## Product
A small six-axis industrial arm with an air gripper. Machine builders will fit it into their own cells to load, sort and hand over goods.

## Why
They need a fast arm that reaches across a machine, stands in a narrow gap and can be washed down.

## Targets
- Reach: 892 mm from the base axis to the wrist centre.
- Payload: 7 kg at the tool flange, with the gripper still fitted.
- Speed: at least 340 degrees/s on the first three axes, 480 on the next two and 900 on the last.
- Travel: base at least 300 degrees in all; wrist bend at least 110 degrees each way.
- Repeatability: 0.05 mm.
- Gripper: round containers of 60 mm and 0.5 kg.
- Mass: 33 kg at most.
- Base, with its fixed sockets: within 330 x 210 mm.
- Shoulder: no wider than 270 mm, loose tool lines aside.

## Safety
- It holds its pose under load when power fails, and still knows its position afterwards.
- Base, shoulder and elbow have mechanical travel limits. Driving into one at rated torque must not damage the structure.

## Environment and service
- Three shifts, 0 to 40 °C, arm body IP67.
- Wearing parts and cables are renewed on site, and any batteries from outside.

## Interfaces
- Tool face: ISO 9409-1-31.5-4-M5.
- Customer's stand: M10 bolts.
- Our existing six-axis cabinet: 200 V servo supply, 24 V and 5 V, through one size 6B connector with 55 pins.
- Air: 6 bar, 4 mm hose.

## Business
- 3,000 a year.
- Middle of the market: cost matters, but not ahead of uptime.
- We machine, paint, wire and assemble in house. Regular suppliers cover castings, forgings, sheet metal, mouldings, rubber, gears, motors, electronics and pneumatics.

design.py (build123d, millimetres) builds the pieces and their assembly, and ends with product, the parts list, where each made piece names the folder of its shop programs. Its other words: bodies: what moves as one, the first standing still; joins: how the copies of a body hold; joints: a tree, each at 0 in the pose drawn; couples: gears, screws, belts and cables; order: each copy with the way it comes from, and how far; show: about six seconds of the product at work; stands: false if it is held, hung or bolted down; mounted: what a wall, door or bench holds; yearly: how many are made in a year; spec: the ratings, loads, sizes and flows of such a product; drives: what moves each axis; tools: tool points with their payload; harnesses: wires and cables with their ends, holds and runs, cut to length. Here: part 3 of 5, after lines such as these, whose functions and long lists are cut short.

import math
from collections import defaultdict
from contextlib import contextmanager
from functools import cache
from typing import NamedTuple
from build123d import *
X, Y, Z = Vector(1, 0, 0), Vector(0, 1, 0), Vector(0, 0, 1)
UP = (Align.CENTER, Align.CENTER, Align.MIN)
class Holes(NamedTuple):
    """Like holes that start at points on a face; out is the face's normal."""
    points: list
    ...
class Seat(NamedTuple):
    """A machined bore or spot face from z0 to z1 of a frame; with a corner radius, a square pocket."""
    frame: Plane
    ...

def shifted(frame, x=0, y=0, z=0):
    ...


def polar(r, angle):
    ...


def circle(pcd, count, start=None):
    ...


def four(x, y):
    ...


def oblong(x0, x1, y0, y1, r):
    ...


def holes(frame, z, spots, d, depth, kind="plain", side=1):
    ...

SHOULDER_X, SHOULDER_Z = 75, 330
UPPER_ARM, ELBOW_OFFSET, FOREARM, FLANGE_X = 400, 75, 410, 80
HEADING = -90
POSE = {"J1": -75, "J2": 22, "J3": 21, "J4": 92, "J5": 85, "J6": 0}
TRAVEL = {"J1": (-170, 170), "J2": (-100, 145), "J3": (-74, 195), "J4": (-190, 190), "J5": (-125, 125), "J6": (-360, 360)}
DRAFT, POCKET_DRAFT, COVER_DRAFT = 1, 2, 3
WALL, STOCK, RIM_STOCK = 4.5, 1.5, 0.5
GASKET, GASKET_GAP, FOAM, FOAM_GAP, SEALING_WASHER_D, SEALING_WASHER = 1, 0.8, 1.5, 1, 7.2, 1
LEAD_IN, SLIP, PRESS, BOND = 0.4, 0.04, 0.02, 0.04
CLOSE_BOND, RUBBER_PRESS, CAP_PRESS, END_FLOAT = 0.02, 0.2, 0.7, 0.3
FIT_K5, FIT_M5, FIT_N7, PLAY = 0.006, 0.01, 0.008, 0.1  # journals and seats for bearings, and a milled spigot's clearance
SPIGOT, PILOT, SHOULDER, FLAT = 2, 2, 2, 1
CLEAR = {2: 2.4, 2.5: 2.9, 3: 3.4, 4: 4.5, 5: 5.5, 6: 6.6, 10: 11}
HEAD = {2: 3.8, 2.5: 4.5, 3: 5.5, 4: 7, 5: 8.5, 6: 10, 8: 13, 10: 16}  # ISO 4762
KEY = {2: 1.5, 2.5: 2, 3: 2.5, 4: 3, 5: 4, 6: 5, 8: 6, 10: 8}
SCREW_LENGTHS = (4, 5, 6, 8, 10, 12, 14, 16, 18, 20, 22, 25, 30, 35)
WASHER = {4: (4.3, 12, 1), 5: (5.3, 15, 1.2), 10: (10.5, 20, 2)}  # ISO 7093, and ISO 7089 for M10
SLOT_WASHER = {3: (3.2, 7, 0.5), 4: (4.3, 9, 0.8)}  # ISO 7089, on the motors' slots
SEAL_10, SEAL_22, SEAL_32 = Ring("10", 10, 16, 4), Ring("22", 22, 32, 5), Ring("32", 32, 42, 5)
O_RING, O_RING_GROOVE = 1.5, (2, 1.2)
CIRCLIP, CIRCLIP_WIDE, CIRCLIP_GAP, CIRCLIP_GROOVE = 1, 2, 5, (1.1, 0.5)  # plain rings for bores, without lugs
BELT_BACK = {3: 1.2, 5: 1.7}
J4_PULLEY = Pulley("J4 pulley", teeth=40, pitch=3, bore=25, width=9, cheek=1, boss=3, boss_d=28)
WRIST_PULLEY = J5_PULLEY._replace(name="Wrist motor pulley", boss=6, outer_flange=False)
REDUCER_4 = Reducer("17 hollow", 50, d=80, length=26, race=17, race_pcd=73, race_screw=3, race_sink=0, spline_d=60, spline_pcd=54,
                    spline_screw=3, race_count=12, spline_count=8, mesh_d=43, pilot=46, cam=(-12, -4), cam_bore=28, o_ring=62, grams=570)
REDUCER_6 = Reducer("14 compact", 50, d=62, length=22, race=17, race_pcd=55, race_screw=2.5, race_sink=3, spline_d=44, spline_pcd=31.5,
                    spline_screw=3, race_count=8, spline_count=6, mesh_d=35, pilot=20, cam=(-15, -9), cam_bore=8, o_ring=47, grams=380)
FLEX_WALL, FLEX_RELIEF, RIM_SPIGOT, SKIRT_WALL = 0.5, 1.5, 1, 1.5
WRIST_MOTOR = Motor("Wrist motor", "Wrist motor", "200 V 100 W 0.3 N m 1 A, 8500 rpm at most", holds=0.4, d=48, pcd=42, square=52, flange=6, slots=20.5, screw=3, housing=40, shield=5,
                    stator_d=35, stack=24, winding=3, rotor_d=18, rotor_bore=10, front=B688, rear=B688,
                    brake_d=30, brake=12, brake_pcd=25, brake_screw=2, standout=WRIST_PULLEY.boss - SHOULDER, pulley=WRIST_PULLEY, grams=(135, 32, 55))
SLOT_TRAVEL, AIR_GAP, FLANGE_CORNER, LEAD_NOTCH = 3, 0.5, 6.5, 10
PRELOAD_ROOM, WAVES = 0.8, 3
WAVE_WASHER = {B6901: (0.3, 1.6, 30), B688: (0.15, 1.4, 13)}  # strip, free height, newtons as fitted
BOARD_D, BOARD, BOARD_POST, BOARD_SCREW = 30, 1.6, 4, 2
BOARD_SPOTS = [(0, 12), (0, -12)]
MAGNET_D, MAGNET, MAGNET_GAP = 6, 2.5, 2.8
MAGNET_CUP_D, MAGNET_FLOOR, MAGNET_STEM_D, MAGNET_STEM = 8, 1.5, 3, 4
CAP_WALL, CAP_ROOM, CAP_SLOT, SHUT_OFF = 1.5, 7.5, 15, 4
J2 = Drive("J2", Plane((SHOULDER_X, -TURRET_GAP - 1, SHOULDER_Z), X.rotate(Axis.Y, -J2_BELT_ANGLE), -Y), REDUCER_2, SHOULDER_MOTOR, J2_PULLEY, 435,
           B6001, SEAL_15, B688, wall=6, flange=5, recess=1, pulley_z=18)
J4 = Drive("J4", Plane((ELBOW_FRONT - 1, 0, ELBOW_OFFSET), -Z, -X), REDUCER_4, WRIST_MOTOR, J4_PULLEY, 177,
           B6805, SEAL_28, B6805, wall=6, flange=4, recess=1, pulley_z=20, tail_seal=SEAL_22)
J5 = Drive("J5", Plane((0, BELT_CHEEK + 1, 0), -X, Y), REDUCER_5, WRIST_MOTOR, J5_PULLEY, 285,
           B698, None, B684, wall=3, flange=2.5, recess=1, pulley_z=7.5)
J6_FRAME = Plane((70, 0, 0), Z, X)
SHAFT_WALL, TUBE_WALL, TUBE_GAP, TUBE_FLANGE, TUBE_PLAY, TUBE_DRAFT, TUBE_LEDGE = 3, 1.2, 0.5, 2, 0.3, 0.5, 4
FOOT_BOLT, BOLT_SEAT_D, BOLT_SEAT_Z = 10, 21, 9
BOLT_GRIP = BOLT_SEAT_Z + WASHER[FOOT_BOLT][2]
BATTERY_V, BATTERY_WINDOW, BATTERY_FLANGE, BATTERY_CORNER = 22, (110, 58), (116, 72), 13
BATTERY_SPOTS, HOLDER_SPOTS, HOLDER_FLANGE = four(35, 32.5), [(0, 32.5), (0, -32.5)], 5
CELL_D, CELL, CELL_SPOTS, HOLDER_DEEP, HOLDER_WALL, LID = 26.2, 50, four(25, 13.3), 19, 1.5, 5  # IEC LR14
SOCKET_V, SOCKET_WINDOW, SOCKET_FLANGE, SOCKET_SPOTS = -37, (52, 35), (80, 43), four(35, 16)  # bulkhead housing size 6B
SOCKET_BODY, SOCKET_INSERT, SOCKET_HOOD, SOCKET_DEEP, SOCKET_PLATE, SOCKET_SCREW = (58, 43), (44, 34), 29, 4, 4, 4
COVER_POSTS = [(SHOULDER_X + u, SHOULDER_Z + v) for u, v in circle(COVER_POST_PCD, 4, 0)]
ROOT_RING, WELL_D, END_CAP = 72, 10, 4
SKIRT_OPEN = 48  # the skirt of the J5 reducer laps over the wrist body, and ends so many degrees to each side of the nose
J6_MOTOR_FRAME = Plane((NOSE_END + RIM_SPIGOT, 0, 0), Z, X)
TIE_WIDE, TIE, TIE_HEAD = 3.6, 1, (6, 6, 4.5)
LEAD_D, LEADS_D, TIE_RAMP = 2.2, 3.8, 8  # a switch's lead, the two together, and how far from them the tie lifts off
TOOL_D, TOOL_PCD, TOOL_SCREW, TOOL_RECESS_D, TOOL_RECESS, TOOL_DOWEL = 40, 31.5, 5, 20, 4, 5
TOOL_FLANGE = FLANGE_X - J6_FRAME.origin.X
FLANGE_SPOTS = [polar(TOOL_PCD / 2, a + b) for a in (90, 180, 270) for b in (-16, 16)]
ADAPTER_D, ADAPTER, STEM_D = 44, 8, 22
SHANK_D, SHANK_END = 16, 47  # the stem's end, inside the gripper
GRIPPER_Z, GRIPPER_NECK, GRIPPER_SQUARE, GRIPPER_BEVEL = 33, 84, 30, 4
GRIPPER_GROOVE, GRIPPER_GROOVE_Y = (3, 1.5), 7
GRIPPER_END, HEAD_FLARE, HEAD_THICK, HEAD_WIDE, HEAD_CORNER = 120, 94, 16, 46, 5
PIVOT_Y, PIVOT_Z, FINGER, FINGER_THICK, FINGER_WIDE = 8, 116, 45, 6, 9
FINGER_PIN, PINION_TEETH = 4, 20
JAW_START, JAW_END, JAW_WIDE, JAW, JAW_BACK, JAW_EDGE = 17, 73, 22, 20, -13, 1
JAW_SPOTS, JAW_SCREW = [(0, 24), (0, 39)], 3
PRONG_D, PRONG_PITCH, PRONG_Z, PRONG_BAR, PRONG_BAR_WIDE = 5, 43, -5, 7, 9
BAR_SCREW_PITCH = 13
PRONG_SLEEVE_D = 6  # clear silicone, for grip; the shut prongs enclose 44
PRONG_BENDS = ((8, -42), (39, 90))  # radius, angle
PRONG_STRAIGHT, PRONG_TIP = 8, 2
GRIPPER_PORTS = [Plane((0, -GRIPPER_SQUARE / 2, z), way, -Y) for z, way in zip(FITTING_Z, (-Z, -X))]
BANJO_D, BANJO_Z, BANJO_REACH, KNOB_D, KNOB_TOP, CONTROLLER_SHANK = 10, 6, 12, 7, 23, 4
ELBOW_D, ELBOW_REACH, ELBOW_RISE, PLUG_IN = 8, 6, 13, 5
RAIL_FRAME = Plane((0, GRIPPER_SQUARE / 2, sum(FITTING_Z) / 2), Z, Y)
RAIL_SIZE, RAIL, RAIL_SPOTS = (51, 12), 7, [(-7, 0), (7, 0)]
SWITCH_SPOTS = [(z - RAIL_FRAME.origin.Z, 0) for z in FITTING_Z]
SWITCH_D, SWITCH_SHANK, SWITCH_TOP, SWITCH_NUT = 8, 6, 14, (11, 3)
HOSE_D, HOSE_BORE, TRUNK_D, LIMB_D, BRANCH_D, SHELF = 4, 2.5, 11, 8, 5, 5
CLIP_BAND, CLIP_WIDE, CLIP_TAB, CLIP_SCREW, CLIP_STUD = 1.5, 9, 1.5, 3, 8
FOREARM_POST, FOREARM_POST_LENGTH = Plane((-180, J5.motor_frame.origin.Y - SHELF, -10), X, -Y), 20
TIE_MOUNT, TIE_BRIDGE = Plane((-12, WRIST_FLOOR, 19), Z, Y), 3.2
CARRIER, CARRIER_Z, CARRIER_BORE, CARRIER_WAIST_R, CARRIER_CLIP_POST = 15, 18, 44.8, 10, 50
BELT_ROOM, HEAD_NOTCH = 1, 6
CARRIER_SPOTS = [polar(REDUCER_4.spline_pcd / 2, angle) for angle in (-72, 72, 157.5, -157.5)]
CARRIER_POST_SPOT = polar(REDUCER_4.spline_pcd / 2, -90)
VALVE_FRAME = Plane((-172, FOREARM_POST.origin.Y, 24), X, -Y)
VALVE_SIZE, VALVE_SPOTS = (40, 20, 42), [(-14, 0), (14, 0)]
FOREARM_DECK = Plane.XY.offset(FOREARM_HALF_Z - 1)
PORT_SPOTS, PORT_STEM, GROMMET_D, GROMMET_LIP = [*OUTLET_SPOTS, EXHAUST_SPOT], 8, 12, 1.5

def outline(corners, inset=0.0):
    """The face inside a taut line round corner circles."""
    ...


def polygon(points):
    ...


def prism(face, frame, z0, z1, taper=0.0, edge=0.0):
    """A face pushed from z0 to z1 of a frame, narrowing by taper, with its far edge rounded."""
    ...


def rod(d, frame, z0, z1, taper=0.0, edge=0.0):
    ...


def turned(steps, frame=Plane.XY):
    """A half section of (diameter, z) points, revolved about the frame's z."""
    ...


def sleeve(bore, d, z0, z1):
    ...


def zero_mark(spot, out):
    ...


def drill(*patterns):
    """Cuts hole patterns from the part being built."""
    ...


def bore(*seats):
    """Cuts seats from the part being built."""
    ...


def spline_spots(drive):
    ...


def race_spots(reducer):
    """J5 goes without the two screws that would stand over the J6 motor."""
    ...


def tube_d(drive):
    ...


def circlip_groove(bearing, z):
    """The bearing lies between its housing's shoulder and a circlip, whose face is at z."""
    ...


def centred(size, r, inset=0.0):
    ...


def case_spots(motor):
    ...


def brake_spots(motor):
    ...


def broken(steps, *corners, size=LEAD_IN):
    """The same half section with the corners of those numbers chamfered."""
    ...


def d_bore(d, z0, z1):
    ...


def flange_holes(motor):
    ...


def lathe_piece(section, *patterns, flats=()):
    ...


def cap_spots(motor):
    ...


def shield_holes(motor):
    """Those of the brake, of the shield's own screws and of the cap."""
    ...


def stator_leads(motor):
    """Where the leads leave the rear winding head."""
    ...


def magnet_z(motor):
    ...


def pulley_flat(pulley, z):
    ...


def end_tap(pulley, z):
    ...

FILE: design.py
def make_stator(motor):
    top, bottom, gap_d = motor.stack_z, motor.stack_z - motor.stack, motor.rotor_d + 2 * AIR_GAP
    with BuildPart() as part:
        add(turned(sleeve(gap_d, motor.stator_d, bottom, top)))
        add(turned(broken(sleeve(gap_d + 2, motor.stator_d - 3, top, top + motor.winding), 2, 3, size=1.5)))
        add(turned(sleeve(gap_d + 2, motor.stator_d - 3, stator_leads(motor).Z, bottom)))
    return part.part


def make_rotor(motor):
    with BuildPart() as part:
        with BuildSketch(Plane.XY.offset(motor.stack_z)):
            Circle(motor.rotor_d / 2)
            Circle(motor.rotor_bore / 2, mode=Mode.SUBTRACT)
            with PolarLocations(motor.rotor_d / 2, 8):
                Rectangle(3, 1, mode=Mode.SUBTRACT)
        extrude(amount=-motor.stack)
    return part.part


def board_taps(motor):
    return holes(Plane.XY, motor.board_z, BOARD_SPOTS, BOARD_SCREW, 6, "tapped", -1)


def brake_leads(motor):
    return Vector(motor.brake_d / 2, 0, motor.brake_z - 0.7 * motor.brake)


def make_brake(motor):
    face, way, room = motor.brake_z, motor.front.bore + 2, motor.brake_pcd - 5
    with BuildPart() as part:
        add(turned([(way, face), (motor.brake_d, face), (motor.brake_d, face - motor.brake), (way, face - motor.brake),
                    (way, face - 4.5), (room, face - 4.5), (room, face - 1.5), (way, face - 1.5)]))
        add([rod(4, Plane(point), 0, BOARD_POST) for point in board_taps(motor).points])
        drill(board_taps(motor), holes(Plane.XY, face, brake_spots(motor), CLEAR[motor.brake_screw], motor.brake))
    return part.part


def make_brake_disc(motor):
    """The friction disc, which floats on the shaft's flat."""
    with BuildPart() as part:
        add(rod(motor.brake_pcd - 6, Plane.XY, motor.brake_z - 4.3, motor.brake_z - 1.7))
        add(d_bore(motor.front.bore + 1.5 * SLIP, motor.brake_z - 5, motor.brake_z), mode=Mode.SUBTRACT)
    return part.part


def make_wave_washer(bearing):
    """As fitted, pressed down from its free height."""
    strip = WAVE_WASHER[bearing][0]
    rise = [(PRELOAD_ROOM - strip) * math.sin(math.pi * k / 8) ** 2 for k in range(8 * WAVES)]
    with BuildLine() as rims:
        for d in (bearing.d - 2 * SHOULDER, bearing.d - 0.3):
            Spline([(*spot, z) for spot, z in zip(circle(d, len(rise), 0), rise)], periodic=True)
    with BuildPart() as part:
        extrude(Face.make_surface_from_curves(*rims.edges()), strip, dir=Z)
    return part.part


def make_encoder_magnet():
    return lathe_piece(broken(sleeve(0, MAGNET_D, 0, MAGNET), 1, 2, size=0.2))


MAGNET_CUP_SECTION = broken([(0, 1), (MAGNET_CUP_D, 1), (MAGNET_CUP_D, MAGNET + MAGNET_FLOOR), (MAGNET_STEM_D - BOND, MAGNET + MAGNET_FLOOR),
                             (MAGNET_STEM_D - BOND, MAGNET + MAGNET_FLOOR + MAGNET_STEM), (0, MAGNET + MAGNET_FLOOR + MAGNET_STEM)], 4)
MAGNET_POCKET = holes(Plane.XY, 1, [(0, 0)], MAGNET_D + PLAY, MAGNET - 1, side=-1)


def make_magnet_cup():
    """It centres the magnet, and keeps it off the steel shaft."""
    return lathe_piece(MAGNET_CUP_SECTION, MAGNET_POCKET)


def make_encoder_board():
    with BuildPart() as part:
        with BuildSketch():
            Circle(BOARD_D / 2)
            with Locations(BOARD_SPOTS):
                Circle(1.1, mode=Mode.SUBTRACT)
        extrude(amount=BOARD)
    return part.part


CAP_FLANGE, CAP_EAR = 2, 12


def encoder_cap_forms(motor):
    deep, inside = motor.brake + BOARD_POST + CAP_ROOM, motor.brake_d + 2.5
    with BuildPart() as outer:
        add(prism(centred((CAP_EAR, motor.d), 3), Plane.XY, 0, CAP_FLANGE, DRAFT))
        add(rod(inside + 2 * CAP_WALL, Plane.XY, 0, deep + CAP_WALL, DRAFT, 2.5))
        add([rod(CLEAR[3], Plane((*spot, 0)), -1, 3, -DRAFT) for spot in cap_spots(motor)], mode=Mode.SUBTRACT)
    with BuildPart() as room:
        add(rod(inside, Plane.XY, -1, deep, DRAFT, 1))
        add(prism(outline(oblong(0, motor.d / 2 + 3, -CAP_SLOT / 2, CAP_SLOT / 2, 3)), Plane.XY, -1, deep - 1.2, SHUT_OFF))
    return outer.part, room.part


def moulding(forms):
    outer, room = forms
    with BuildPart() as part:
        add(outer)
        add(room, mode=Mode.SUBTRACT)
    return part.part


def make_encoder_cap(motor):
    return moulding(encoder_cap_forms(motor))


# ================================================================ reducers and input stages

DIAPHRAGM = FLEX_RELIEF + FLEX_WALL


def raceway(reducer, grow):
    """The vee in which the crossed rollers run, from bottom to top."""
    middle, half, d = -reducer.length + (reducer.race + DIAPHRAGM + 0.5) / 2, reducer.d / 30, reducer.spline_d + grow
    return [(d, middle - half), (d + 2 * half, middle), (d, middle + half)]


def race_holes(reducer):
    """Where the heads of the outer race's screws bear."""
    grip = reducer.race - reducer.race_sink
    return holes(Plane.XY, grip - reducer.length, race_spots(reducer), CLEAR[reducer.race_screw], grip)


def make_flexspline(reducer):
    """The thin hat, with the crossed-roller bearing's outer race."""
    back, top, mouth = -reducer.length, reducer.race - reducer.length, reducer.cam[1]
    inner, groove, relief = reducer.mesh_d - 2 * FLEX_WALL, reducer.o_ring, back + FLEX_RELIEF
    with BuildPart() as part:
        add(turned(broken([(reducer.back_pilot, back), (reducer.d, back), (reducer.d, top), (reducer.spline_d + 0.1, top), *raceway(reducer, 0.1)[::-1],
                           (reducer.spline_d + 0.1, back + DIAPHRAGM), (reducer.mesh_d, back + DIAPHRAGM), (reducer.mesh_d, mouth), (inner, mouth),
                           (inner, relief), (reducer.back_pilot, relief)], 1, 2)))
        if reducer.skirt:
            lip = [(d / 2, 0, z) for d, z in sleeve(reducer.d - 2 * SKIRT_WALL, reducer.d, back - reducer.skirt, back + 1)]
            revolve(polygon(lip).rotate(Axis.Z, 180 + SKIRT_OPEN), Axis.Z, 360 - 2 * SKIRT_OPEN)
        add(turned(sleeve(groove - 0.6, groove + 2 * O_RING + 0.6, back, back + 0.8 * O_RING)), mode=Mode.SUBTRACT)
        drill(race_holes(reducer))
        if reducer.race_sink:
            drill(holes(Plane.XY, top, race_spots(reducer), HEAD[reducer.race_screw] + 0.5, reducer.race_sink))
    return part.part


def spline_taps(reducer):
    spots = FLANGE_SPOTS if reducer is REDUCER_6 else circle(reducer.spline_pcd, reducer.spline_count, 0)
    return holes(Plane.XY, 0, spots, reducer.spline_screw, 2 * reducer.spline_screw + 0.5, "threaded")


def make_circular_spline(reducer):
    """The rigid ring, with the crossed-roller bearing's inner race. That of J6 is closed, and has a pilot."""
    back, mesh = DIAPHRAGM + 0.5 - reducer.length, reducer.mesh_d + 0.2
    if reducer is REDUCER_6:
        face = [(reducer.pilot, 0), (reducer.pilot, SPIGOT), (0, SPIGOT), (0, -7), (mesh, -7)]
    else:
        face = [(reducer.pilot, 0), (reducer.pilot, -PILOT - 0.5), (mesh, -PILOT - 0.5)]
    return lathe_piece([(mesh, back), (reducer.spline_d, back), *raceway(reducer, 0), (reducer.spline_d, 0), *face], spline_taps(reducer))


def hub_bore(pulley, z, top):
    """Cuts the D bore of a hub at z, and the sink for its end screw, from the part being built."""
    d, foot = pulley.bore + (SLIP if pulley.screw else -PRESS), z - pulley.boss
    add([d_bore(d, foot, top), rod(d, Plane.XY, foot, foot + 1.5)], mode=Mode.SUBTRACT)
    if pulley.screw:
        bore(Seat(Plane.XY, WASHER[pulley.screw][1] + 0.5, z + pulley.washer_z, top))


J6_HUB_Z = J6_MOTOR_FRAME.origin.X + WRIST_MOTOR.standout - J6_FRAME.origin.X


def make_wave_generator(reducer):
    """The oval cam in its flexible ball bearing. That of J6 sits on the motor's shaft as a pulley does, and a seal runs on its ground hub."""
    r, (z0, z1) = reducer.mesh_d / 2 - FLEX_WALL - 0.1, reducer.cam
    with BuildPart() as part:
        with BuildSketch(Plane.XY.offset(z0)):
            Ellipse(r, 0.97 * r)
        extrude(amount=z1 - z0)
        add([turned(sleeve(1.6 * r, 1.85 * r, z - 1, z + 1)) for z in reducer.cam], mode=Mode.SUBTRACT)
        if reducer is REDUCER_6:
            add(turned(broken(sleeve(0, SEAL_10.bore, J6_HUB_Z - WRIST_PULLEY.boss, z0), 1, size=0.3)))
            hub_bore(WRIST_PULLEY, J6_HUB_Z, z1)
        else:
            add(d_bore(reducer.cam_bore - PRESS, z0, z1), mode=Mode.SUBTRACT)
    return part.part


def make_o_ring(inside):
    with BuildPart() as part:
        Torus((inside + O_RING) / 2, O_RING / 2)
    return part.part


def cartridge_section(drive):
    seat, pilot, rim = drive.bearing.d + FIT_M5, drive.reducer.pilot - SLIP, drive.reducer.spline_d
    floor, top = drive.pulley_z - drive.pulley.boss, CARRIER_Z if drive is J4 else drive.wall + drive.flange
    nose, way = drive.pulley_z - drive.pulley.boss / 3, seat - 2 * SHOULDER
    return broken([(seat, -PILOT), (pilot, -PILOT), (pilot, drive.wall), (rim, drive.wall), (rim, top), (seat + 7, top),
                   (seat + 7, nose), (way, nose), (way, floor), (seat, floor)], 0, 1, 4, 6)


def grease_port(drive):
    """Through the flange into the wave generator's room, where nose and pilot leave space for it."""
    nose, pilot = drive.bearing.d + 7, drive.reducer.pilot
    spots = [polar(pilot / 2 - 3, 165)] * (pilot - nose > 10)
    return holes(Plane.XY, drive.wall + drive.flange, spots, 3, drive.wall + drive.flange + PILOT, "threaded")

def cartridge_holes(drive):
    top = drive.wall + drive.flange
    patterns = [holes(Plane.XY, top, spline_spots(drive), CLEAR[drive.reducer.spline_screw], drive.flange), grease_port(drive)]
    if drive is J2:
        posts = [J2.frame.to_local_coords(Vector(x, 0, z)) for x, z in COVER_POSTS]
        patterns.append(holes(Plane.XY, top, [(post.X, post.Y) for post in posts], 4, drive.flange, "threaded"))
    if drive is J4:
        patterns.append(holes(Plane.XY, CARRIER_Z, CARRIER_SPOTS, 3, 8.5, "tapped"))
    return [pattern for pattern in patterns if pattern.points]


def make_input_housing(drive):
    with BuildPart() as part:
        add(turned(cartridge_section(drive)))
        bore(circlip_groove(drive.bearing, drive.bearing_z))
        if drive is J4:
            with BuildSketch(Plane.XY.offset(drive.wall + drive.flange)):
                with PolarLocations((drive.reducer.spline_pcd + HEAD_NOTCH) / 2, drive.reducer.spline_count):
                    SlotCenterToCenter(HEAD_NOTCH, HEAD_NOTCH)
            extrude(amount=CARRIER_Z, mode=Mode.SUBTRACT)
        drill(*cartridge_holes(drive))
    return part.part


def journal(drive):
    return drive.bearing.bore + (FIT_K5 if drive is J5 else FIT_M5)


def tail_journal(drive):
    return drive.tail.bore + FIT_K5


def cam_seat(drive):
    """On a hollow shaft, the wave generator is pressed against a collar, and its D bore is wide enough to pass the tail's journal."""
    return drive.reducer.cam_bore + FIT_M5


def input_shaft_section(drive):
    d, track, (heel, cam), tip = journal(drive), drive.seal.bore if drive.seal else drive.pulley.boss_d, drive.reducer.cam, drive.pulley_z + drive.pulley.shaft_end
    neck, shoulder = drive.tail.bore + (SHOULDER if drive.hollow else 1.5), drive.tail_z + drive.tail.width
    front = [(track, drive.bearing_z), (d, drive.bearing_z), (d, tip)]
    tail = [(tail_journal(drive), drive.tail_z), (tail_journal(drive), shoulder), (neck, shoulder)]
    if not drive.hollow:
        return broken([(track, cam), *front, (0, tip), (0, drive.tail_z), *tail, (neck, heel), (d, heel), (d, cam)], 0, 3, 6, 10)
    way, end, collar = drive.bearing.bore - 2 * SHAFT_WALL, drive.tail_seal_z + 0.5, drive.reducer.cam_bore + SHOULDER
    return broken([(collar, cam), (collar, cam + SHOULDER), (track, cam + SHOULDER), *front, (way, tip), (way, end), (drive.tail_seal.bore, end),
                   (drive.tail_seal.bore, drive.tail_z), *tail, (neck, heel - 0.5), (cam_seat(drive), heel), (cam_seat(drive), cam)], 3, 5, 8, 10)


def input_flats(drive):
    """On a hollow shaft, the wave generator's flat runs on through the neck."""
    heel, cam = drive.reducer.cam
    return pulley_flat(drive.pulley, drive.pulley_z), (drive.reducer.cam_bore, cam, drive.tail_z + drive.tail.width if drive.hollow else heel)


def input_shaft_holes(drive):
    return [end_tap(drive.pulley, drive.pulley_z)] if drive.pulley.screw else []


def make_input_shaft(drive):
    return lathe_piece(input_shaft_section(drive), *input_shaft_holes(drive), flats=input_flats(drive))


def make_pulley(pulley):
    groove, flange_z = 0.3 * pulley.pitch, pulley.width - pulley.cheek if pulley.outer_flange else 0
    with BuildPart() as part:
        with BuildSketch():
            Circle(pulley.r)
            with PolarLocations(pulley.r - 0.4 * groove, pulley.teeth):
                Circle(groove, mode=Mode.SUBTRACT)
        extrude(amount=pulley.width)
        add(rod(2 * pulley.r + 4, Plane.XY, flange_z, flange_z + pulley.cheek))
        add(rod(pulley.boss_d, Plane.XY, -pulley.boss, 0))
        hub_bore(pulley, 0, pulley.width)
    return part.part


def belt_width(drive):
    return drive.pulley.width - 2 * drive.pulley.cheek - 1


def belt_wheels(drive):
    return (0, 0, drive.pulley.r), (drive.centres, 0, drive.motor.pulley.r)


def make_belt(drive):
    """Its teeth are drawn on the free spans only"""
    wheels, pitch = belt_wheels(drive), drive.pulley.pitch
    inside = outline(wheels)
    spans = inside.edges().filter_by(GeomType.LINE)
    teeth = [span @ (k * pitch / span.length) for span in spans for k in range(2, int(span.length / pitch) - 1)]
    with BuildPart() as part:
        with BuildSketch():
            add(outline(wheels, -BELT_BACK[pitch]))
            add(inside, mode=Mode.SUBTRACT)
            with Locations(teeth):
                Circle(0.3 * pitch)
        extrude(amount=belt_width(drive))
    return part.part


def stub_section(stub):
    """Its shoulder stays clear of the bearing, since the reducer alone locates the link."""
    d, pilot, shoulder = stub.bearing.bore - CLOSE_BOND, stub.bearing.bore + 3 - SLIP, stub.bearing.width + END_FLOAT - stub.length
    if stub.seal.bore == stub.bearing.bore:
        shoulder += stub.seal.width + 1
    return broken([(stub.bore, -stub.length), (d, -stub.length), (d, shoulder), (pilot, shoulder), (pilot, 0),
                   (stub.flange_d, 0), (stub.flange_d, stub.flange), (stub.bore, stub.flange)], 0, 1, 3, 6, 7, size=0.6)


def stub_holes(stub):
    return holes(Plane.XY, stub.flange, circle(stub.pcd, 4), CLEAR[stub.screw], stub.flange)


def make_stub(stub):
    return lathe_piece(stub_section(stub), stub_holes(stub))


def guide_tube_forms(drive):
    """A flat on its flange keeps what is left of the gate off the bore."""
    length, rim = TUBE_FLANGE - drive.tail_seal_z + drive.pulley_z + drive.pulley.width + 2, (drive.tail_seal.d - TUBE_PLAY) / 2
    with BuildSketch() as flange:
        Circle(rim)
        split(bisect_by=Plane.YZ.offset(rim - FLAT), keep=Keep.BOTTOM)
    with BuildPart() as outer:
        add(prism(flange.face(), Plane.XY, 0, TUBE_FLANGE, TUBE_DRAFT))
        add(rod(tube_d(drive), Plane.XY, 0, length, TUBE_DRAFT, TUBE_WALL / 2))
        fillet(outer.faces().filter_by(Plane.XY).sort_by(Axis.Z)[1].inner_wires().edges(), TUBE_WALL / 2)
    with BuildPart() as room:
        add(rod(tube_d(drive) - 2 * TUBE_WALL, Plane.XY, -1, length + 3, TUBE_DRAFT))
        add(rod(tube_d(drive) + 2, Plane.XY, -1, 2, 45))
    return outer.part, room.part


def make_guide_tube(drive):
    return moulding(guide_tube_forms(drive))


CARRIER_MOTOR_SPOTS = [(J4.centres + u, v) for u, v in four(WRIST_MOTOR.slots, WRIST_MOTOR.slots)]
CARRIER_TAPS = holes(Plane.XY, CARRIER, [*CARRIER_MOTOR_SPOTS, CARRIER_POST_SPOT], WRIST_MOTOR.screw, 9, "tapped")
CARRIER_HOLES = holes(Plane.XY, CARRIER, CARRIER_SPOTS, CLEAR[3], CARRIER)


def carrier_blank():
    """The belt runs in its window, which the housing's nose centres."""
    with BuildSketch() as sketch:
        Circle(REDUCER_4.spline_pcd / 2 + 5)
        with Locations((J4.centres, 0)):
            RectangleRounded(WRIST_MOTOR.square, WRIST_MOTOR.square, 5)
        fillet([corner for corner in sketch.vertices() if 0 < corner.X < J4.centres], CARRIER_WAIST_R)
        with Locations((J4.centres, 0)):
            SlotCenterToCenter(SLOT_TRAVEL, 2 * WRIST_PULLEY.r + 6, mode=Mode.SUBTRACT)
        Circle(CARRIER_BORE / 2, mode=Mode.SUBTRACT)
        add(outline(belt_wheels(J4), -BELT_BACK[J4_PULLEY.pitch] - BELT_ROOM), mode=Mode.SUBTRACT)
    return sketch.face()


def make_j4_motor_carrier():
    with BuildPart() as part:
        extrude(carrier_blank(), CARRIER, dir=Z)
        drill(CARRIER_HOLES, CARRIER_TAPS)
    return part.part


# ================================================================ flange and tool

TOOL_FLANGE_SECTION = broken([(0, SPIGOT + 0.5), (REDUCER_6.pilot + SLIP, SPIGOT + 0.5), (REDUCER_6.pilot + SLIP, 0), (TOOL_D, 0), (TOOL_D, TOOL_FLANGE),
                              (TOOL_RECESS_D, TOOL_FLANGE), (TOOL_RECESS_D, TOOL_FLANGE - TOOL_RECESS), (0, TOOL_FLANGE - TOOL_RECESS)], 2, 3, 4, 5)
FLANGE_SINKS = holes(Plane.XY, TOOL_FLANGE, FLANGE_SPOTS, HEAD[3] + 0.5, TOOL_FLANGE / 2)
FLANGE_HOLES = holes(Plane.XY, TOOL_FLANGE / 2, FLANGE_SPOTS, CLEAR[3], TOOL_FLANGE / 2)
FLANGE_TAPS = holes(Plane.XY, TOOL_FLANGE, circle(TOOL_PCD, 4), TOOL_SCREW, TOOL_FLANGE, "threaded")
FLANGE_DOWEL = holes(Plane.XY, TOOL_FLANGE, [(TOOL_PCD / 2, 0)], TOOL_DOWEL, TOOL_FLANGE, "reamed")
FLANGE_MARK = zero_mark((TOOL_D / 2, 0, TOOL_FLANGE / 4), X)


def make_tool_flange():
    return lathe_piece(TOOL_FLANGE_SECTION, FLANGE_SINKS, FLANGE_HOLES, FLANGE_TAPS, FLANGE_DOWEL, FLANGE_MARK)


ADAPTER_SECTION = broken([(0, 1 - TOOL_RECESS), (TOOL_RECESS_D - PLAY, 1 - TOOL_RECESS), (TOOL_RECESS_D - PLAY, 0), (ADAPTER_D, 0), (ADAPTER_D, ADAPTER),
                          (STEM_D, ADAPTER), (STEM_D, GRIPPER_Z), (SHANK_D - SLIP, GRIPPER_Z), (SHANK_D - SLIP, SHANK_END), (0, SHANK_END)], 1, 4, 6, 8)
ADAPTER_HOLES = holes(Plane.XY, ADAPTER, circle(TOOL_PCD, 4), CLEAR[TOOL_SCREW], ADAPTER)
ADAPTER_DOWEL = holes(Plane.XY, ADAPTER, [(TOOL_PCD / 2, 0)], TOOL_DOWEL - PRESS, ADAPTER, "reamed")
ADAPTER_FLATS = [(SHANK_D, GRIPPER_Z + 2, SHANK_END)]


def make_tool_adapter():
    return lathe_piece(ADAPTER_SECTION, ADAPTER_HOLES, ADAPTER_DOWEL, flats=ADAPTER_FLATS)


GRIPPER_TAP = Holes([Vector(GRIPPER_SQUARE / 2, 0, (GRIPPER_Z + SHANK_END) / 2)], X, 6, (GRIPPER_SQUARE - SHANK_D) / 2 + 1, "threaded")
GRIPPER_PORT_TAPS = Holes([port.origin for port in GRIPPER_PORTS], -Y, 5, CONTROLLER_SHANK + 1.5, "threaded")
RAIL_TAPS = holes(RAIL_FRAME, 0, RAIL_SPOTS, 3, 5.5, "threaded")
RAIL_SINKS, RAIL_HOLES = holes(Plane.XY, RAIL, RAIL_SPOTS, HEAD[3] + 0.5, 3), holes(Plane.XY, RAIL - 3, RAIL_SPOTS, CLEAR[3], RAIL - 3)
SWITCH_TAPS = holes(Plane.XY, RAIL, SWITCH_SPOTS, SWITCH_D, RAIL, "threaded")
FINGER_HOLES = holes(Plane.XY, FINGER_THICK / 2, JAW_SPOTS, CLEAR[JAW_SCREW], FINGER_THICK)


def make_gripper_body():
    """A bevelled square cylinder, and the flat head that the fingers turn in."""
    neck, half = GRIPPER_SQUARE / 2 - 1, HEAD_WIDE / 2
    with BuildPart() as part:
        with BuildSketch(Plane.YZ) as head:
            Polygon((-neck, GRIPPER_NECK), (neck, GRIPPER_NECK), (half, HEAD_FLARE), (half, GRIPPER_END), (-half, GRIPPER_END), (-half, HEAD_FLARE), align=None)
            fillet([v for v in head.vertices() if v.Y > GRIPPER_NECK], HEAD_CORNER)
        extrude(amount=HEAD_THICK / 2, both=True)
        with Locations((0, 0, PIVOT_Z - PIVOT_Y - 1.5)):
            Box(FINGER_WIDE + 0.2, HEAD_WIDE + 2, 20, align=UP, mode=Mode.SUBTRACT)
        with BuildSketch(Plane.XY.offset(GRIPPER_Z)) as barrel:
            Rectangle(GRIPPER_SQUARE, GRIPPER_SQUARE)
            chamfer(barrel.vertices(), GRIPPER_BEVEL)
            with Locations(four(GRIPPER_SQUARE / 2, GRIPPER_GROOVE_Y)):
                Rectangle(2 * GRIPPER_GROOVE[1], GRIPPER_GROOVE[0], mode=Mode.SUBTRACT)
        extrude(amount=GRIPPER_NECK - GRIPPER_Z)
        bore(Seat(Plane.XY, SHANK_D, SHANK_END + 0.5, GRIPPER_Z))
        for side in (-1, 1):
            bore(Seat(Plane((0, side * PIVOT_Y, PIVOT_Z), Y, X), FINGER_PIN + 0.05, -HEAD_THICK, HEAD_THICK))
        drill(GRIPPER_TAP, GRIPPER_PORT_TAPS, RAIL_TAPS)
    return part.part


BANJO_OUTLET = Plane((BANJO_REACH, 0, BANJO_Z), Z, X)


def make_speed_controller():
    """A banjo with a push-in outlet, under the needle's hexagon and knob."""
    with BuildPart() as part:
        with BuildSketch(Plane.XY.offset(2 * BANJO_Z - 1)):
            RegularPolygon(4, 6, major_radius=False)
        extrude(amount=4)
        add(turned(broken([(0, -CONTROLLER_SHANK), (5, -CONTROLLER_SHANK), (5, 0), (BANJO_D, 0), (BANJO_D, 2 * BANJO_Z - 1), (5, 2 * BANJO_Z - 1),
                           (5, KNOB_TOP - 6), (KNOB_D, KNOB_TOP - 6), (KNOB_D, KNOB_TOP), (0, KNOB_TOP)], 3, 4, 7, 8)))
        add(rod(ELBOW_D, BANJO_OUTLET, -BANJO_REACH, 0, edge=0.5))
        bore(Seat(BANJO_OUTLET, HOSE_D, -PLUG_IN, 0), Seat(BANJO_OUTLET, HOSE_BORE, -BANJO_REACH, 0), Seat(Plane.XY, 3, -CONTROLLER_SHANK, BANJO_Z + HOSE_BORE))
    return part.part


ELBOW_MOUTH = Plane((ELBOW_RISE, 0, ELBOW_REACH), Z, X)


def make_hose_elbow():
    with BuildPart() as part:
        with BuildLine(Plane.XZ) as way:
            FilletPolyline((0, 0), (0, ELBOW_REACH), (ELBOW_RISE, ELBOW_REACH), radius=ELBOW_D / 2 + 1)
        with BuildSketch():
            Circle(ELBOW_D / 2)
            Circle(HOSE_BORE / 2, mode=Mode.SUBTRACT)
        sweep(path=way.line)
        add(turned(sleeve(HOSE_BORE, HOSE_D + PRESS, -PLUG_IN, 0)))
        bore(Seat(ELBOW_MOUTH, HOSE_D, -PLUG_IN, 0))
    return part.part


def make_switch_rail():
    with BuildPart() as part:
        add(prism(centred(RAIL_SIZE, 5), Plane.XY, 0, RAIL, edge=0.5))
        drill(RAIL_SINKS, RAIL_HOLES, SWITCH_TAPS)
    return part.part


def make_switch():
    """With its lock nut."""
    return hex_fitting(SWITCH_D, SWITCH_SHANK, *SWITCH_NUT, SWITCH_D, SWITCH_TOP, (3, 1))


def pinion_tooth():
    """A 20 degree involute tooth along x, with 0.1 of backlash."""
    module = 2 * PIVOT_Y / PINION_TEETH
    base = PIVOT_Y * math.cos(math.radians(20))

    def unwound(r):
        return math.sqrt((r / base) ** 2 - 1) - math.acos(base / r)

    half = (math.pi * module / 2 - 0.1) / (2 * PIVOT_Y) + unwound(PIVOT_Y)
    side = [polar(r, math.degrees(half - unwound(r))) for r in (base, PIVOT_Y, PIVOT_Y + module / 2, PIVOT_Y + module)]
    other = [(x, -y) for x, y in side]
    with BuildSketch() as tooth:
        with BuildLine():
            Polyline(other[0], (0, 0), side[0])
            Spline(side)
            Line(side[-1], other[-1])
            Spline(other)
        make_face()
    return tooth.face()


def make_finger(phase):
    """The fingers' pinions mesh; phase is that of the teeth, in pitches."""
    tooth = pinion_tooth()
    with BuildPart() as part:
        with BuildSketch(Plane.YZ):
            Circle(PIVOT_Y * (1 - 2.5 / PINION_TEETH))
            for k in range(4, 14):
                add(tooth, rotation=(k + phase) * 360 / PINION_TEETH)
            Rectangle(FINGER, FINGER_THICK, align=(Align.MIN, Align.CENTER))
        extrude(amount=FINGER_WIDE / 2, both=True)
        add(rod(FINGER_PIN, Plane.YZ, -HEAD_THICK / 2, HEAD_THICK / 2))
        drill(FINGER_HOLES)
    return part.part


JAW_FLOOR, JAW_TIP = Plane.XY.offset(-FINGER_THICK / 2), Plane((0, JAW_END, PRONG_Z), X, Y)
JAW_CHANNEL = oblong(-(FINGER_WIDE + PLAY) / 2, (FINGER_WIDE + PLAY) / 2, JAW_START - 10, FINGER + 4, 3.5)
JAW_TAPS = holes(JAW_FLOOR, 0, JAW_SPOTS, JAW_SCREW, 7, "tapped")
BAR_SPOTS, PRONG_SPOTS = ([(side * pitch / 2, 0) for side in (-1, 1)] for pitch in (BAR_SCREW_PITCH, PRONG_PITCH))
BAR_TAPS = holes(JAW_TIP, 0, BAR_SPOTS, JAW_SCREW, 8, "tapped")
BAR_SINKS = holes(Plane.XY, PRONG_BAR, BAR_SPOTS, HEAD[JAW_SCREW] + 0.5, JAW_SCREW)
BAR_HOLES = holes(Plane.XY, PRONG_BAR - JAW_SCREW, BAR_SPOTS, CLEAR[JAW_SCREW], PRONG_BAR - JAW_SCREW)
PRONG_HOLES = holes(Plane.XY, PRONG_BAR, PRONG_SPOTS, PRONG_D + PLAY, PRONG_BAR)


def make_jaw_plate():
    """A plain block; the finger and its screws lie in a channel of the face that closes."""
    with BuildPart() as part:
        with Locations((0, (JAW_START + JAW_END) / 2, JAW_BACK)):
            Box(JAW_WIDE, JAW_END - JAW_START, JAW, align=UP)
        fillet(part.edges().filter_by(Axis.Z), JAW_EDGE)
        add(prism(outline(JAW_CHANNEL), JAW_FLOOR, 0, JAW), mode=Mode.SUBTRACT)
        drill(JAW_TAPS, BAR_TAPS)
    return part.part


def prong_bar_outline():
    return outline([(*spot, PRONG_BAR_WIDE / 2) for spot in PRONG_SPOTS])


def make_prong_bar():
    with BuildPart() as part:
        extrude(prong_bar_outline(), PRONG_BAR, dir=Z)
        drill(BAR_SINKS, BAR_HOLES, PRONG_HOLES)
    return part.part


def prong_path():
    with BuildLine():
        runs = [Line((0, 0, 0), (0, PRONG_STRAIGHT, 0))]
        for radius, angle in PRONG_BENDS:
            start, way = runs[-1] @ 1, runs[-1] % 1
            centre = start + way.rotate(Axis.X, math.copysign(90, angle)) * radius
            runs.append(TangentArc(start, centre + (start - centre).rotate(Axis.X, angle), tangent=way))
        runs.append(Line(runs[-1] @ 1, runs[-1] @ 1 + (runs[-1] % 1) * PRONG_TIP))
    return [run.edge() for run in runs]


def make_prong():
    path = Wire(prong_path())
    with BuildPart() as part:
        with BuildSketch(Plane.XZ):
            Circle(PRONG_D / 2)
        sweep(path=path)
    return part.part


def make_prong_sleeve():
    """Stretched over the prong's long bend."""
    bend = prong_path()[-2]
    with BuildPart() as part:
        with BuildSketch(Plane(bend @ 0, X, bend % 0)):
            Circle(PRONG_SLEEVE_D / 2)
            Circle((PRONG_D - RUBBER_PRESS) / 2, mode=Mode.SUBTRACT)
        sweep(path=bend)
    return part.part


# ================================================================ sockets, cells, valve and clips

CELL_Z = CELL_D / 2 + HOLDER_WALL - HOLDER_DEEP
HOLDER_LEADS = Vector(-20, -BATTERY_WINDOW[1] / 2 + 0.5, 5 - HOLDER_DEEP)
HOLDER_TAPS = holes(Plane.XY, 0, HOLDER_SPOTS, 3, HOLDER_FLANGE - 1, "threaded", -1)
CONTACT_PITCH, CONTACTS = (3.8, 6), (11, 5)


def make_battery_holder():
    with BuildPart() as part:
        add(prism(centred(BATTERY_FLANGE, BATTERY_CORNER), Plane.XY, 0, HOLDER_FLANGE))
        add(prism(centred(BATTERY_WINDOW, 4, 0.5), Plane.XY, 0, -HOLDER_DEEP, edge=2))
        add(prism(centred(BATTERY_WINDOW, 4, 0.5 + HOLDER_WALL), Plane.XY, HOLDER_WALL - HOLDER_DEEP, HOLDER_FLANGE), mode=Mode.SUBTRACT)
        add([rod(8, Plane((2 * u, v, CELL_Z), z_dir=X * u), 0, 4) for u, v in CELL_SPOTS])
        drill(holes(Plane.XY, HOLDER_FLANGE, BATTERY_SPOTS, CLEAR[3], HOLDER_FLANGE), HOLDER_TAPS)
    return part.part


def battery_lid_forms():
    with BuildPart() as outer:
        add(prism(centred(BATTERY_FLANGE, BATTERY_CORNER), Plane.XY, 0, CAP_FLANGE, COVER_DRAFT))
        add(prism(centred(BATTERY_WINDOW, 6), Plane.XY, 0, LID, COVER_DRAFT, 3))
        add([rod(CLEAR[3], Plane((*spot, 0)), -1, 3, -DRAFT) for spot in BATTERY_SPOTS], mode=Mode.SUBTRACT)
    return outer.part, prism(centred(BATTERY_WINDOW, 6, CAP_FLANGE), Plane.XY, -1, LID - CAP_FLANGE, COVER_DRAFT, 1)


def make_battery_lid():
    return moulding(battery_lid_forms())


def make_battery_gasket():
    with BuildPart() as part:
        with BuildSketch():
            add(centred(BATTERY_FLANGE, BATTERY_CORNER))
            add(centred(BATTERY_WINDOW, 4, 0.3), mode=Mode.SUBTRACT)
            with Locations(BATTERY_SPOTS + HOLDER_SPOTS):
                Circle(CLEAR[3] / 2, mode=Mode.SUBTRACT)
        extrude(amount=FOAM)
    return part.part


def make_cell():
    return lathe_piece(broken([(0, 0), (CELL_D, 0), (CELL_D, CELL - 1.5), (7, CELL - 1.5), (7, CELL), (0, CELL)], 1, 2))


def make_robot_socket():
    """The housing with its locking lever, and the insert."""
    wide, deep = SOCKET_BODY
    with BuildPart() as part:
        with BuildSketch(Plane.XY.offset(SOCKET_HOOD / 2)), Locations((0, -deep / 3)):
            RectangleRounded(wide + 3, 0.7 * deep, 3)
            RectangleRounded(wide - 0.2, 0.7 * deep - 3, 1.5, mode=Mode.SUBTRACT)
        extrude(amount=SOCKET_HOOD / 3)
        add(prism(centred(SOCKET_FLANGE, 4), Plane.XY, 0, SOCKET_PLATE))
        add(prism(centred(SOCKET_INSERT, 2), Plane.XY, -SOCKET_DEEP, 0))
        add(prism(centred(SOCKET_BODY, 4), Plane.XY, 0, SOCKET_HOOD))
        add(prism(centred(SOCKET_INSERT, 2), Plane.XY, SOCKET_HOOD / 2, SOCKET_HOOD), mode=Mode.SUBTRACT)
        with Locations((0, 0, SOCKET_HOOD / 2)), GridLocations(*CONTACT_PITCH, *CONTACTS):
            Cylinder(0.8, 8, align=UP)
        drill(holes(Plane.XY, SOCKET_PLATE, SOCKET_SPOTS, CLEAR[SOCKET_SCREW], SOCKET_PLATE))
    return part.part


def hex_fitting(thread, shank, flats, hexagon, d, height, way):
    """A hexagon on z = 0, with a threaded shank below and a round nose above."""
    with BuildPart() as part:
        with BuildSketch():
            RegularPolygon(flats / 2, 6, major_radius=False)
        extrude(amount=hexagon)
        add([rod(thread, Plane.XY, -shank, 0), rod(d, Plane.XY, 0, height)])
        bore(Seat(Plane.XY, way[0], height - way[1], height))
    return part.part


INLET_SHANK, PORT_SHANK, FITTING_HEIGHT, TOOL_SOCKET_SHANK = 8, 5, 14, 8
TOOL_SOCKET_MOUTH, TOOL_PLUG_SHANK, TOOL_PLUG_TOP, TOOL_PLUG_DEEP = (12, 9), 8, 19, 10
TOOL_PLUG_MOUTH = Plane((26, 0, 11), Z, X)
PORT_RISE = FOREARM_DECK.origin.Z - VALVE_FRAME.origin.Z - VALVE_SIZE[1] / 2
OUTLET_MOUTH = Plane((0, 0, PORT_RISE + FITTING_HEIGHT), Y, Z)
POST_SHANK = {(3, FOREARM_POST_LENGTH): 4, (3, CARRIER_CLIP_POST): 8, (4, 25): 5, (4, 30): 6}


def make_air_inlet():
    return hex_fitting(10, INLET_SHANK, 13, 5, 10, FITTING_HEIGHT, (HOSE_D, FITTING_HEIGHT + INLET_SHANK))


def port_fitting(height, way):
    """Its shoulder seals on the valve at z = 0, and its stem rises through a grommet."""
    with BuildPart() as part:
        with BuildSketch(Plane.XY.offset(PORT_RISE + GROMMET_LIP + 1)):
            RegularPolygon(5, 6, major_radius=False)
        extrude(amount=4)
        add([rod(5, Plane.XY, -PORT_SHANK, 0), rod(PORT_STEM, Plane.XY, 0, PORT_RISE + height)])
        bore(Seat(Plane.XY, way, -PORT_SHANK, PORT_RISE + height))
    return part.part


def make_air_outlet():
    with BuildPart() as part:
        add(port_fitting(FITTING_HEIGHT, HOSE_BORE))
        bore(Seat(OUTLET_MOUTH, HOSE_D, -PLUG_IN, 0))
    return part.part


def make_exhaust():
    return port_fitting(9, 3)


def make_grommet():
    inside = PORT_STEM - 0.8
    return lathe_piece([(inside, -WALL), (GROMMET_D, -WALL), (GROMMET_D, 0), (GROMMET_D + 2, 0), (GROMMET_D + 2, GROMMET_LIP), (inside, GROMMET_LIP)])


def make_tool_socket():
    """IEC 61076-2-101, M12."""
    return hex_fitting(16, TOOL_SOCKET_SHANK, 18, 4, 14, FITTING_HEIGHT, TOOL_SOCKET_MOUTH)


def make_tool_plug():
    """Angled, so that it stays low under the folded wrist; the leads enter its mouth."""
    thread, body = TOOL_SOCKET_MOUTH[0], 16
    with BuildPart() as part:
        add(turned(broken([(0, -TOOL_PLUG_SHANK), (thread, -TOOL_PLUG_SHANK), (thread, 0), (body, 0), (body, TOOL_PLUG_TOP), (0, TOOL_PLUG_TOP)], 3, 4)))
        add(rod(13, TOOL_PLUG_MOUTH, -TOOL_PLUG_MOUTH.origin.X, 0, edge=0.5))
        bore(Seat(TOOL_PLUG_MOUTH, 8, -TOOL_PLUG_DEEP, 0))
    return part.part


def make_post(d, length):
    return hex_fitting(d, POST_SHANK[d, length], HEAD[d], length, d, length, (d, 10))


VALVE_TAPS = holes(Plane.XY, 0, VALVE_SPOTS, 3, 7, "threaded", -1)
VALVE_PORTS = Holes([VALVE_FRAME.to_local_coords(Vector(x, y, VALVE_FRAME.origin.Z + VALVE_SIZE[1] / 2)) for x, y in PORT_SPOTS], Y, 5, 7, "threaded")
VALVE_INLET, VALVE_MOUTH = Vector(VALVE_SIZE[0] / 2, 4, 36), Vector(VALVE_SIZE[0] / 2, 0, 16)
VALVE_SOCKET = (8, 6)  # JST PH 2


def side_socket(mouth, size):
    """Cuts a flat and a plug's pocket, which faces +x, into the part being built."""
    frame = Plane(mouth, Y, X)
    add([prism(centred((size[0] + 8, size[1]), 0.5), frame, 0, 5), prism(centred(size, 1, 0.6), frame, -5.2, 0)], mode=Mode.SUBTRACT)


def make_valve():
    with BuildPart() as part:
        add(prism(centred(VALVE_SIZE, 2), Plane.XY, 0, VALVE_SIZE[2], edge=1))
        side_socket(VALVE_MOUTH, VALVE_SOCKET)
        drill(VALVE_TAPS, VALVE_PORTS, Holes([VALVE_INLET], X, HOSE_D, 8))
    return part.part


def clip_eye(d):
    """The middle of the bundle in a P-clip."""
    return Vector(0, d / 2 + 6, d / 2 + CLIP_BAND)


def make_clip(d):
    eye = Plane(clip_eye(d), Y, X)
    with BuildPart() as part:
        with BuildSketch():
            Circle(CLIP_WIDE / 2)
            Rectangle(CLIP_WIDE, eye.origin.Y, align=(Align.CENTER, Align.MIN))
            Circle(CLEAR[CLIP_SCREW] / 2, mode=Mode.SUBTRACT)
        extrude(amount=CLIP_TAB)
        add(rod(d + 2 * CLIP_BAND - 0.1, eye, -CLIP_WIDE / 2, CLIP_WIDE / 2))
        bore(Seat(eye, d - 0.1, -CLIP_WIDE, CLIP_WIDE))
    return part.part


# ================================================================ standard parts

def make_screw(kind, d, length):
    """An ISO 4762 cap screw, ISO 7380 button screw or ISO 4026 set screw."""
    head = {"Screw": [(HEAD[d], 0), (HEAD[d], 0.9 * d), (0.9 * HEAD[d], d), (0, d)],
            "Button screw": [(1.9 * d, 0), (1.9 * d, 0.08 * d), (1.73 * d, 0.22 * d), (0.8 * d, 0.55 * d), (0, 0.55 * d)],
            "Set screw": [(0, 0)]}[kind]
    key = KEY[d] * {"Screw": 1, "Button screw": 0.8, "Set screw": 0.6}[kind]
    with BuildPart() as part:
        add(turned([(0, -length), (0.76 * d, -length), (d, 0.12 * d - length), (d, 0), *head]))
        with BuildSketch(Plane.XY.offset(head[-1][1])):
            RegularPolygon(key / 2, 6, major_radius=False)
        extrude(amount=-0.4 * d, mode=Mode.SUBTRACT)
    return part.part


def make_floor_bolt():
    # It goes on into the user's stand, and is drawn only down to that face
    with BuildPart() as part:
        add(make_screw("Screw", FOOT_BOLT, 3 * FOOT_BOLT))
        split(bisect_by=Plane.XY.offset(-BOLT_GRIP))
    return part.part


def make_clinch_stud():
    return lathe_piece(broken(sleeve(0, CLIP_SCREW, 0, CLIP_STUD), 2))


def make_lock_nut():
    """ISO 10511 M3."""
    with BuildPart() as part:
        with BuildSketch():
            RegularPolygon(HEAD[CLIP_SCREW] / 2, 6, major_radius=False)
        extrude(amount=2.4)
        Cylinder(2.5, 4, align=UP)
        Cylinder(CLIP_SCREW / 2, 4, align=UP, mode=Mode.SUBTRACT)
    return part.part


def ball_track(bearing, d):
    # The row of balls is a ridge in the outer ring
    deep, middle = (bearing.d - bearing.bore) / 16, bearing.width / 2
    return [(d, middle - deep), (d - 2 * deep, middle), (d, middle + deep)]


def make_inner_ring(bearing):
    ring = sleeve(bearing.bore, bearing.split, 0, bearing.width)
    return lathe_piece([*ring[:2], *ball_track(bearing, bearing.split), *ring[2:]])


def make_outer_ring(bearing):
    ring = broken(sleeve(bearing.split + 0.1, bearing.d, 0, bearing.width), 1, 2, size=0.3)
    return lathe_piece([*ring, *ball_track(bearing, bearing.split + 0.1)[::-1]])


def make_lip_seal(seal):
    lip, d, w = seal.bore, seal.d + RUBBER_PRESS, seal.width
    return lathe_piece([(lip + 1.5, 0), (d, 0), (d, w), (d - 2.5, w), (d - 2.5, 1.2), (lip + 3.5, 1.2), (lip + 2.5, w - 0.5), (lip - 0.3, w - 1.5)])


def make_circlip(d):
    r = d / 2 + CIRCLIP_GROOVE[1]
    with BuildPart() as part:
        with BuildSketch():
            Circle(r)
            Circle(r - CIRCLIP_WIDE, mode=Mode.SUBTRACT)
            Rectangle(d, CIRCLIP_GAP, align=(Align.MIN, Align.CENTER), mode=Mode.SUBTRACT)
        extrude(amount=CIRCLIP)
    return part.part


def make_sealing_washer():
    return lathe_piece(sleeve(4.1, SEALING_WASHER_D, 0, SEALING_WASHER))


def make_end_cap(d):
    return lathe_piece([(0, 0), (d + CAP_PRESS, 0), (d + CAP_PRESS, END_CAP), (d - 3, END_CAP), (d - 3, 1.5), (0, 1.5)])


def make_washer(d, sizes=WASHER):
    inside, outside, thick = sizes[d]
    return lathe_piece(sleeve(inside, outside, 0, thick))


def make_seal_track(ring):
    return lathe_piece(sleeve(ring.bore, ring.d, 0, ring.width))


def make_stop_pin(stop):
    """ISO 8735: the thread in its end draws it out."""
    return lathe_piece(broken(sleeve(0, stop.pin + FIT_M5, 0, stop.length), 1, 2, size=0.6), holes(Plane.XY, stop.length, [(0, 0)], stop.pin / 2, 12))


def make_tie_mount():
    with BuildPart() as part:
        Box(10, 10, 1, align=UP)
        Box(6, 3, TIE_BRIDGE, align=UP)
        with Locations((0, 0, 1)):
            Box(3.2, 4, 1.3, align=UP, mode=Mode.SUBTRACT)
    return part.part


def make_tie(tie):
    """It lies in one plane, taut over the leads."""
    across, r = Plane(tie.seat.origin, tie.seat.y_dir, tie.seat.x_dir), LEADS_D / 2

    def girth(grow):
        with BuildPart() as body:
            add(prism(outline(tie.side, -grow), Plane.XZ, grow - tie.y0, -grow - tie.y1))
            fillet(body.faces().filter_by(Plane.XZ).edges(), tie.edge + grow)
            add(prism(outline(((0, r, r), (-TIE_RAMP, -LEADS_D, r), (TIE_RAMP, -LEADS_D, r)), -grow), across, -TIE_WIDE, TIE_WIDE))
        return body.part

    with BuildPart() as part:
        add(girth(TIE))
        add(rod(400, across, -TIE_WIDE / 2, TIE_WIDE / 2), mode=Mode.INTERSECT)
        with Locations(shifted(tie.seat, 0, -2 * TIE_RAMP)):
            Box(*TIE_HEAD, align=UP)
        add(girth(0), mode=Mode.SUBTRACT)
    return part.part


def make_dowel(d, length):
    return lathe_piece(broken(sleeve(0, d, 0, length), 1, 2, size=0.5))


# ================================================================ where everything goes, in the order of assembly
#
# Cap screws are class 12.9. Each screw gets threadlocker, which also seals the holes that go through the shell, and the
# bolted faces of reducers, cartridges and stubs get flange sealant; neither is listed as a join
# On a stub, "glue" is a retaining compound that a puller parts; on a stator, "press" is a shrink fit

LINK = {"base": Rot(0, 0, HEADING)}
LINK["turret"] = LINK["base"] * Rot(0, 0, POSE["J1"])
LINK["upper arm"] = LINK["turret"] * Pos(SHOULDER_X, 0, SHOULDER_Z) * Rot(0, POSE["J2"], 0)
LINK["elbow"] = LINK["upper arm"] * Pos(0, 0, UPPER_ARM) * Rot(0, -POSE["J3"], 0)
LINK["forearm"] = LINK["elbow"] * Pos(FOREARM, 0, ELBOW_OFFSET) * Rot(POSE["J4"], 0, 0)
LINK["wrist"] = LINK["forearm"] * Rot(0, -POSE["J5"], 0)
LINK["flange"] = LINK["wrist"] * Rot(POSE["J6"], 0, 0)
FLIP = Rot(180, 0, 0)

PLACES, BODIES, SCREWS = defaultdict(list), defaultdict(list), {}
JOINS, JOINTS, COUPLES, ORDER, MOTORS, CLIPS = [], [], [], [], {}, {}
benches = [ORDER]


def on(link, frame):
    return LINK[link] * frame.location


def lift(z):
    return Pos(0, 0, z)


def point(place, local=(0, 0, 0)):
    return [round(v, 3) for v in (place * Pos(local)).position]


def direction(place, local=Z):
    return [round(v, 6) for v in (place * Pos(local)).position - place.position]


def along(place, local=Z, travel=250):
    return {"from": direction(place, local), "travel": travel}


def slid_in(place, clear, out):
    """Into a fork, and then sideways onto the reducer's seat."""
    return {"path": [direction(place, clear), direction(place, out)]}


def copy(name, body, place, *joins):
    PLACES[name].append(place)
    label = f"{name}-{len(PLACES[name])}"
    BODIES[body].append(label)
    JOINS.extend([label, other, how] for other, how in joins)
    return label


def step(labels, how):
    benches[-1].append({"put": labels, **(how if benches[-1] else {})})
    return labels


def put(name, body, place, how=None, *joins):
    """Fits one copy; unless told how, it comes down its own z."""
    return step([copy(name, body, place, *joins)], how or along(place))[0]


@contextmanager
def bench(name, how):
    """What is built aside, and then fitted as one."""
    benches.append([])
    yield
    ORDER.append({"group": name, "steps": benches.pop()})
    step([f"@{name}"], how)


def screw_name(kind, d, length):
    SCREWS[f"{kind} M{d}x{length}"] = (kind, d, length)
    return f"{kind} M{d}x{length}"


def screw_down(body, place, pattern, d, thread, kind="Screw"):
    """The longest stock screws that go through a pattern's holes and no more than thread beyond."""
    name = screw_name(kind, d, max(n for n in SCREW_LENGTHS if n <= pattern.depth + thread + 1e-6))
    return step([copy(name, body, place * Plane(p, z_dir=pattern.out).location) for p in pattern.points], along(place, pattern.out))


def set_screw(body, place, tip, out, d, length):
    put(screw_name("Set screw", d, length), body, place * Plane(tip + out * length, z_dir=out).location)


def fit_bearing(bearing, outer_body, inner_body, place, how, *joins):
    outer = copy(f"Bearing {bearing.name} outer ring", outer_body, place, *joins)
    return step([copy(f"Bearing {bearing.name} inner ring", inner_body, place), outer], how)[0]


def fit_end_screw(pulley, body, place):
    thick = WASHER[pulley.screw][2]
    put(f"Washer M{pulley.screw}", body, place * lift(pulley.washer_z))
    screw_down(body, place, holes(Plane.XY, pulley.washer_z + thick, [(0, 0)], 0, thick), pulley.screw, 2.25 * pulley.screw, "Button screw")


def fit_pulley(pulley, body, place, shaft):
    if not pulley.screw:
        return put(pulley.name, body, place, None, (shaft, "press"))
    wheel = put(pulley.name, body, place)
    fit_end_screw(pulley, body, place)
    return wheel

def hinge(name, parent, child, place, axis=Z):
    travel = {"range": [end - POSE[name] for end in TRAVEL[name]]} if name in TRAVEL else {}
    JOINTS.append({"name": name, "type": "hinge", "on": parent, "moves": child, "at": point(place), "axis": direction(place, axis), **travel})


def fit_rotor(axis, motor, link, place, how):
    spin, behind = f"{axis} rotor", along(place, -Z)
    with bench(spin, how):
        shaft = put(f"{motor.name} shaft", spin, place)
        rotor = put(f"{motor.name} rotor", spin, place, behind, (shaft, "glue"))
        JOINS.append([shaft, fit_bearing(motor.rear, link, spin, place * lift(motor.brake_z + SHOULDER), behind), "press"])
    hinge(spin, link, spin, place)
    return shaft, rotor


def fit_wave_washer(motor, link, place):
    put(f"Wave washer {motor.rear.name}", link, place * lift(motor.brake_z + SHOULDER - PRELOAD_ROOM))


def fit_brake_and_encoder(axis, motor, link, place, shaft):
    spin, behind = f"{axis} rotor", along(place, -Z)
    rear = place * lift(-motor.longer)
    brake, _ = step([copy(f"{motor.size} brake", link, rear), copy(f"{motor.size} brake disc", spin, rear)], behind)
    screw_down(link, place, holes(Plane.XY, motor.brake_z - motor.brake, brake_spots(motor), 0, motor.brake, side=-1), motor.brake_screw, 2 * motor.brake_screw)
    cup = put("Magnet cup", spin, place * lift(magnet_z(motor)), behind, (shaft, "glue"))
    put("Encoder magnet", spin, place * lift(magnet_z(motor)), behind, (cup, "glue"))
    seat = place * lift(motor.board_z) * FLIP
    board = put("Encoder board", link, seat)
    screw_down(link, seat, holes(Plane.XY, BOARD, BOARD_SPOTS, 0, BOARD), BOARD_SCREW, 4.5)
    return brake, board


def fit_motor(drive, link, place, clock=0):
    """Builds a motor, with its leads turned by clock, and screws it on."""
    axis, motor, spin = drive.name, drive.motor, f"{drive.name} rotor"
    body, behind = place * Rot(0, 0, clock), along(place, -Z)
    with bench(f"{axis} motor", behind if drive is J4 else along(place)):
        flange = put(f"{motor.size} flange", link, place)
        front = fit_bearing(motor.front, link, spin, place * lift(-SHOULDER - motor.front.width), behind, (flange, "press"))
        with bench(f"{axis} stator", behind):
            housing = put(f"{motor.name} housing", link, body)
            stator = put(f"{motor.name} stator", link, body, behind, (housing, "press"))
        sink = flange_holes(motor)[0].depth
        screw_down(link, place, holes(Plane.XY, -sink, case_spots(motor), 0, motor.flange - sink), 3, 6)
        shaft, rotor = fit_rotor(axis, motor, link, body, behind)
        with bench(f"{axis} rear shield", behind):
            put(f"{motor.size} shield", link, body * lift(-motor.longer))
            fit_wave_washer(motor, link, body)
        screw_down(link, body, shield_holes(motor)[1], 3, 6)
        brake, board = fit_brake_and_encoder(axis, motor, link, body, shaft)
        back = body * lift(motor.brake_z) * FLIP
        put(f"{motor.size} cap", link, back)
        screw_down(link, back, holes(Plane.XY, CAP_FLANGE, cap_spots(motor), 0, CAP_FLANGE), 3, 4)
        if not motor.pulley.outer_flange:
            fit_pulley(motor.pulley, spin, body * lift(motor.standout), shaft)
    face = place * lift(-motor.flange) * FLIP if drive is J4 else place
    spots, washer = four(motor.slots, motor.slots), SLOT_WASHER[motor.screw][2]
    step([copy(f"Slot washer M{motor.screw}", link, face * Pos(*spot)) for spot in spots], along(face))
    screw_down(link, face, holes(Plane.XY, washer, spots, 0, washer + motor.flange), motor.screw, 2 * motor.screw)
    JOINS.append([shaft, front, "press"])
    MOTORS[axis] = dict(motor=motor, place=body, shaft=shaft, stator=stator, rotor=rotor, brake=brake, board=board)


def fit_reducer(axis, reducer, link, other, place):
    """Screws a reducer's outer race to link; its circular spline goes with the other."""
    put(f"O-ring {reducer.o_ring}", link, place * lift(0.4 * O_RING - reducer.length))
    step([copy(f"{axis} flexspline", link, place), copy(f"{axis} circular spline", other[0], other[1])], along(place))
    screw_down(link, place, race_holes(reducer), reducer.race_screw, 2 * reducer.race_screw)


def fit_guide_tube(drive, link, frame, casting):
    put(f"{drive.name} guide tube", link, on(link, frame) * lift(drive.tail_seal_z - TUBE_FLANGE))
    put(f"Lip seal {drive.tail_seal.name}", link, on(link, frame) * lift(drive.tail_seal_z), None, (casting, "press"))
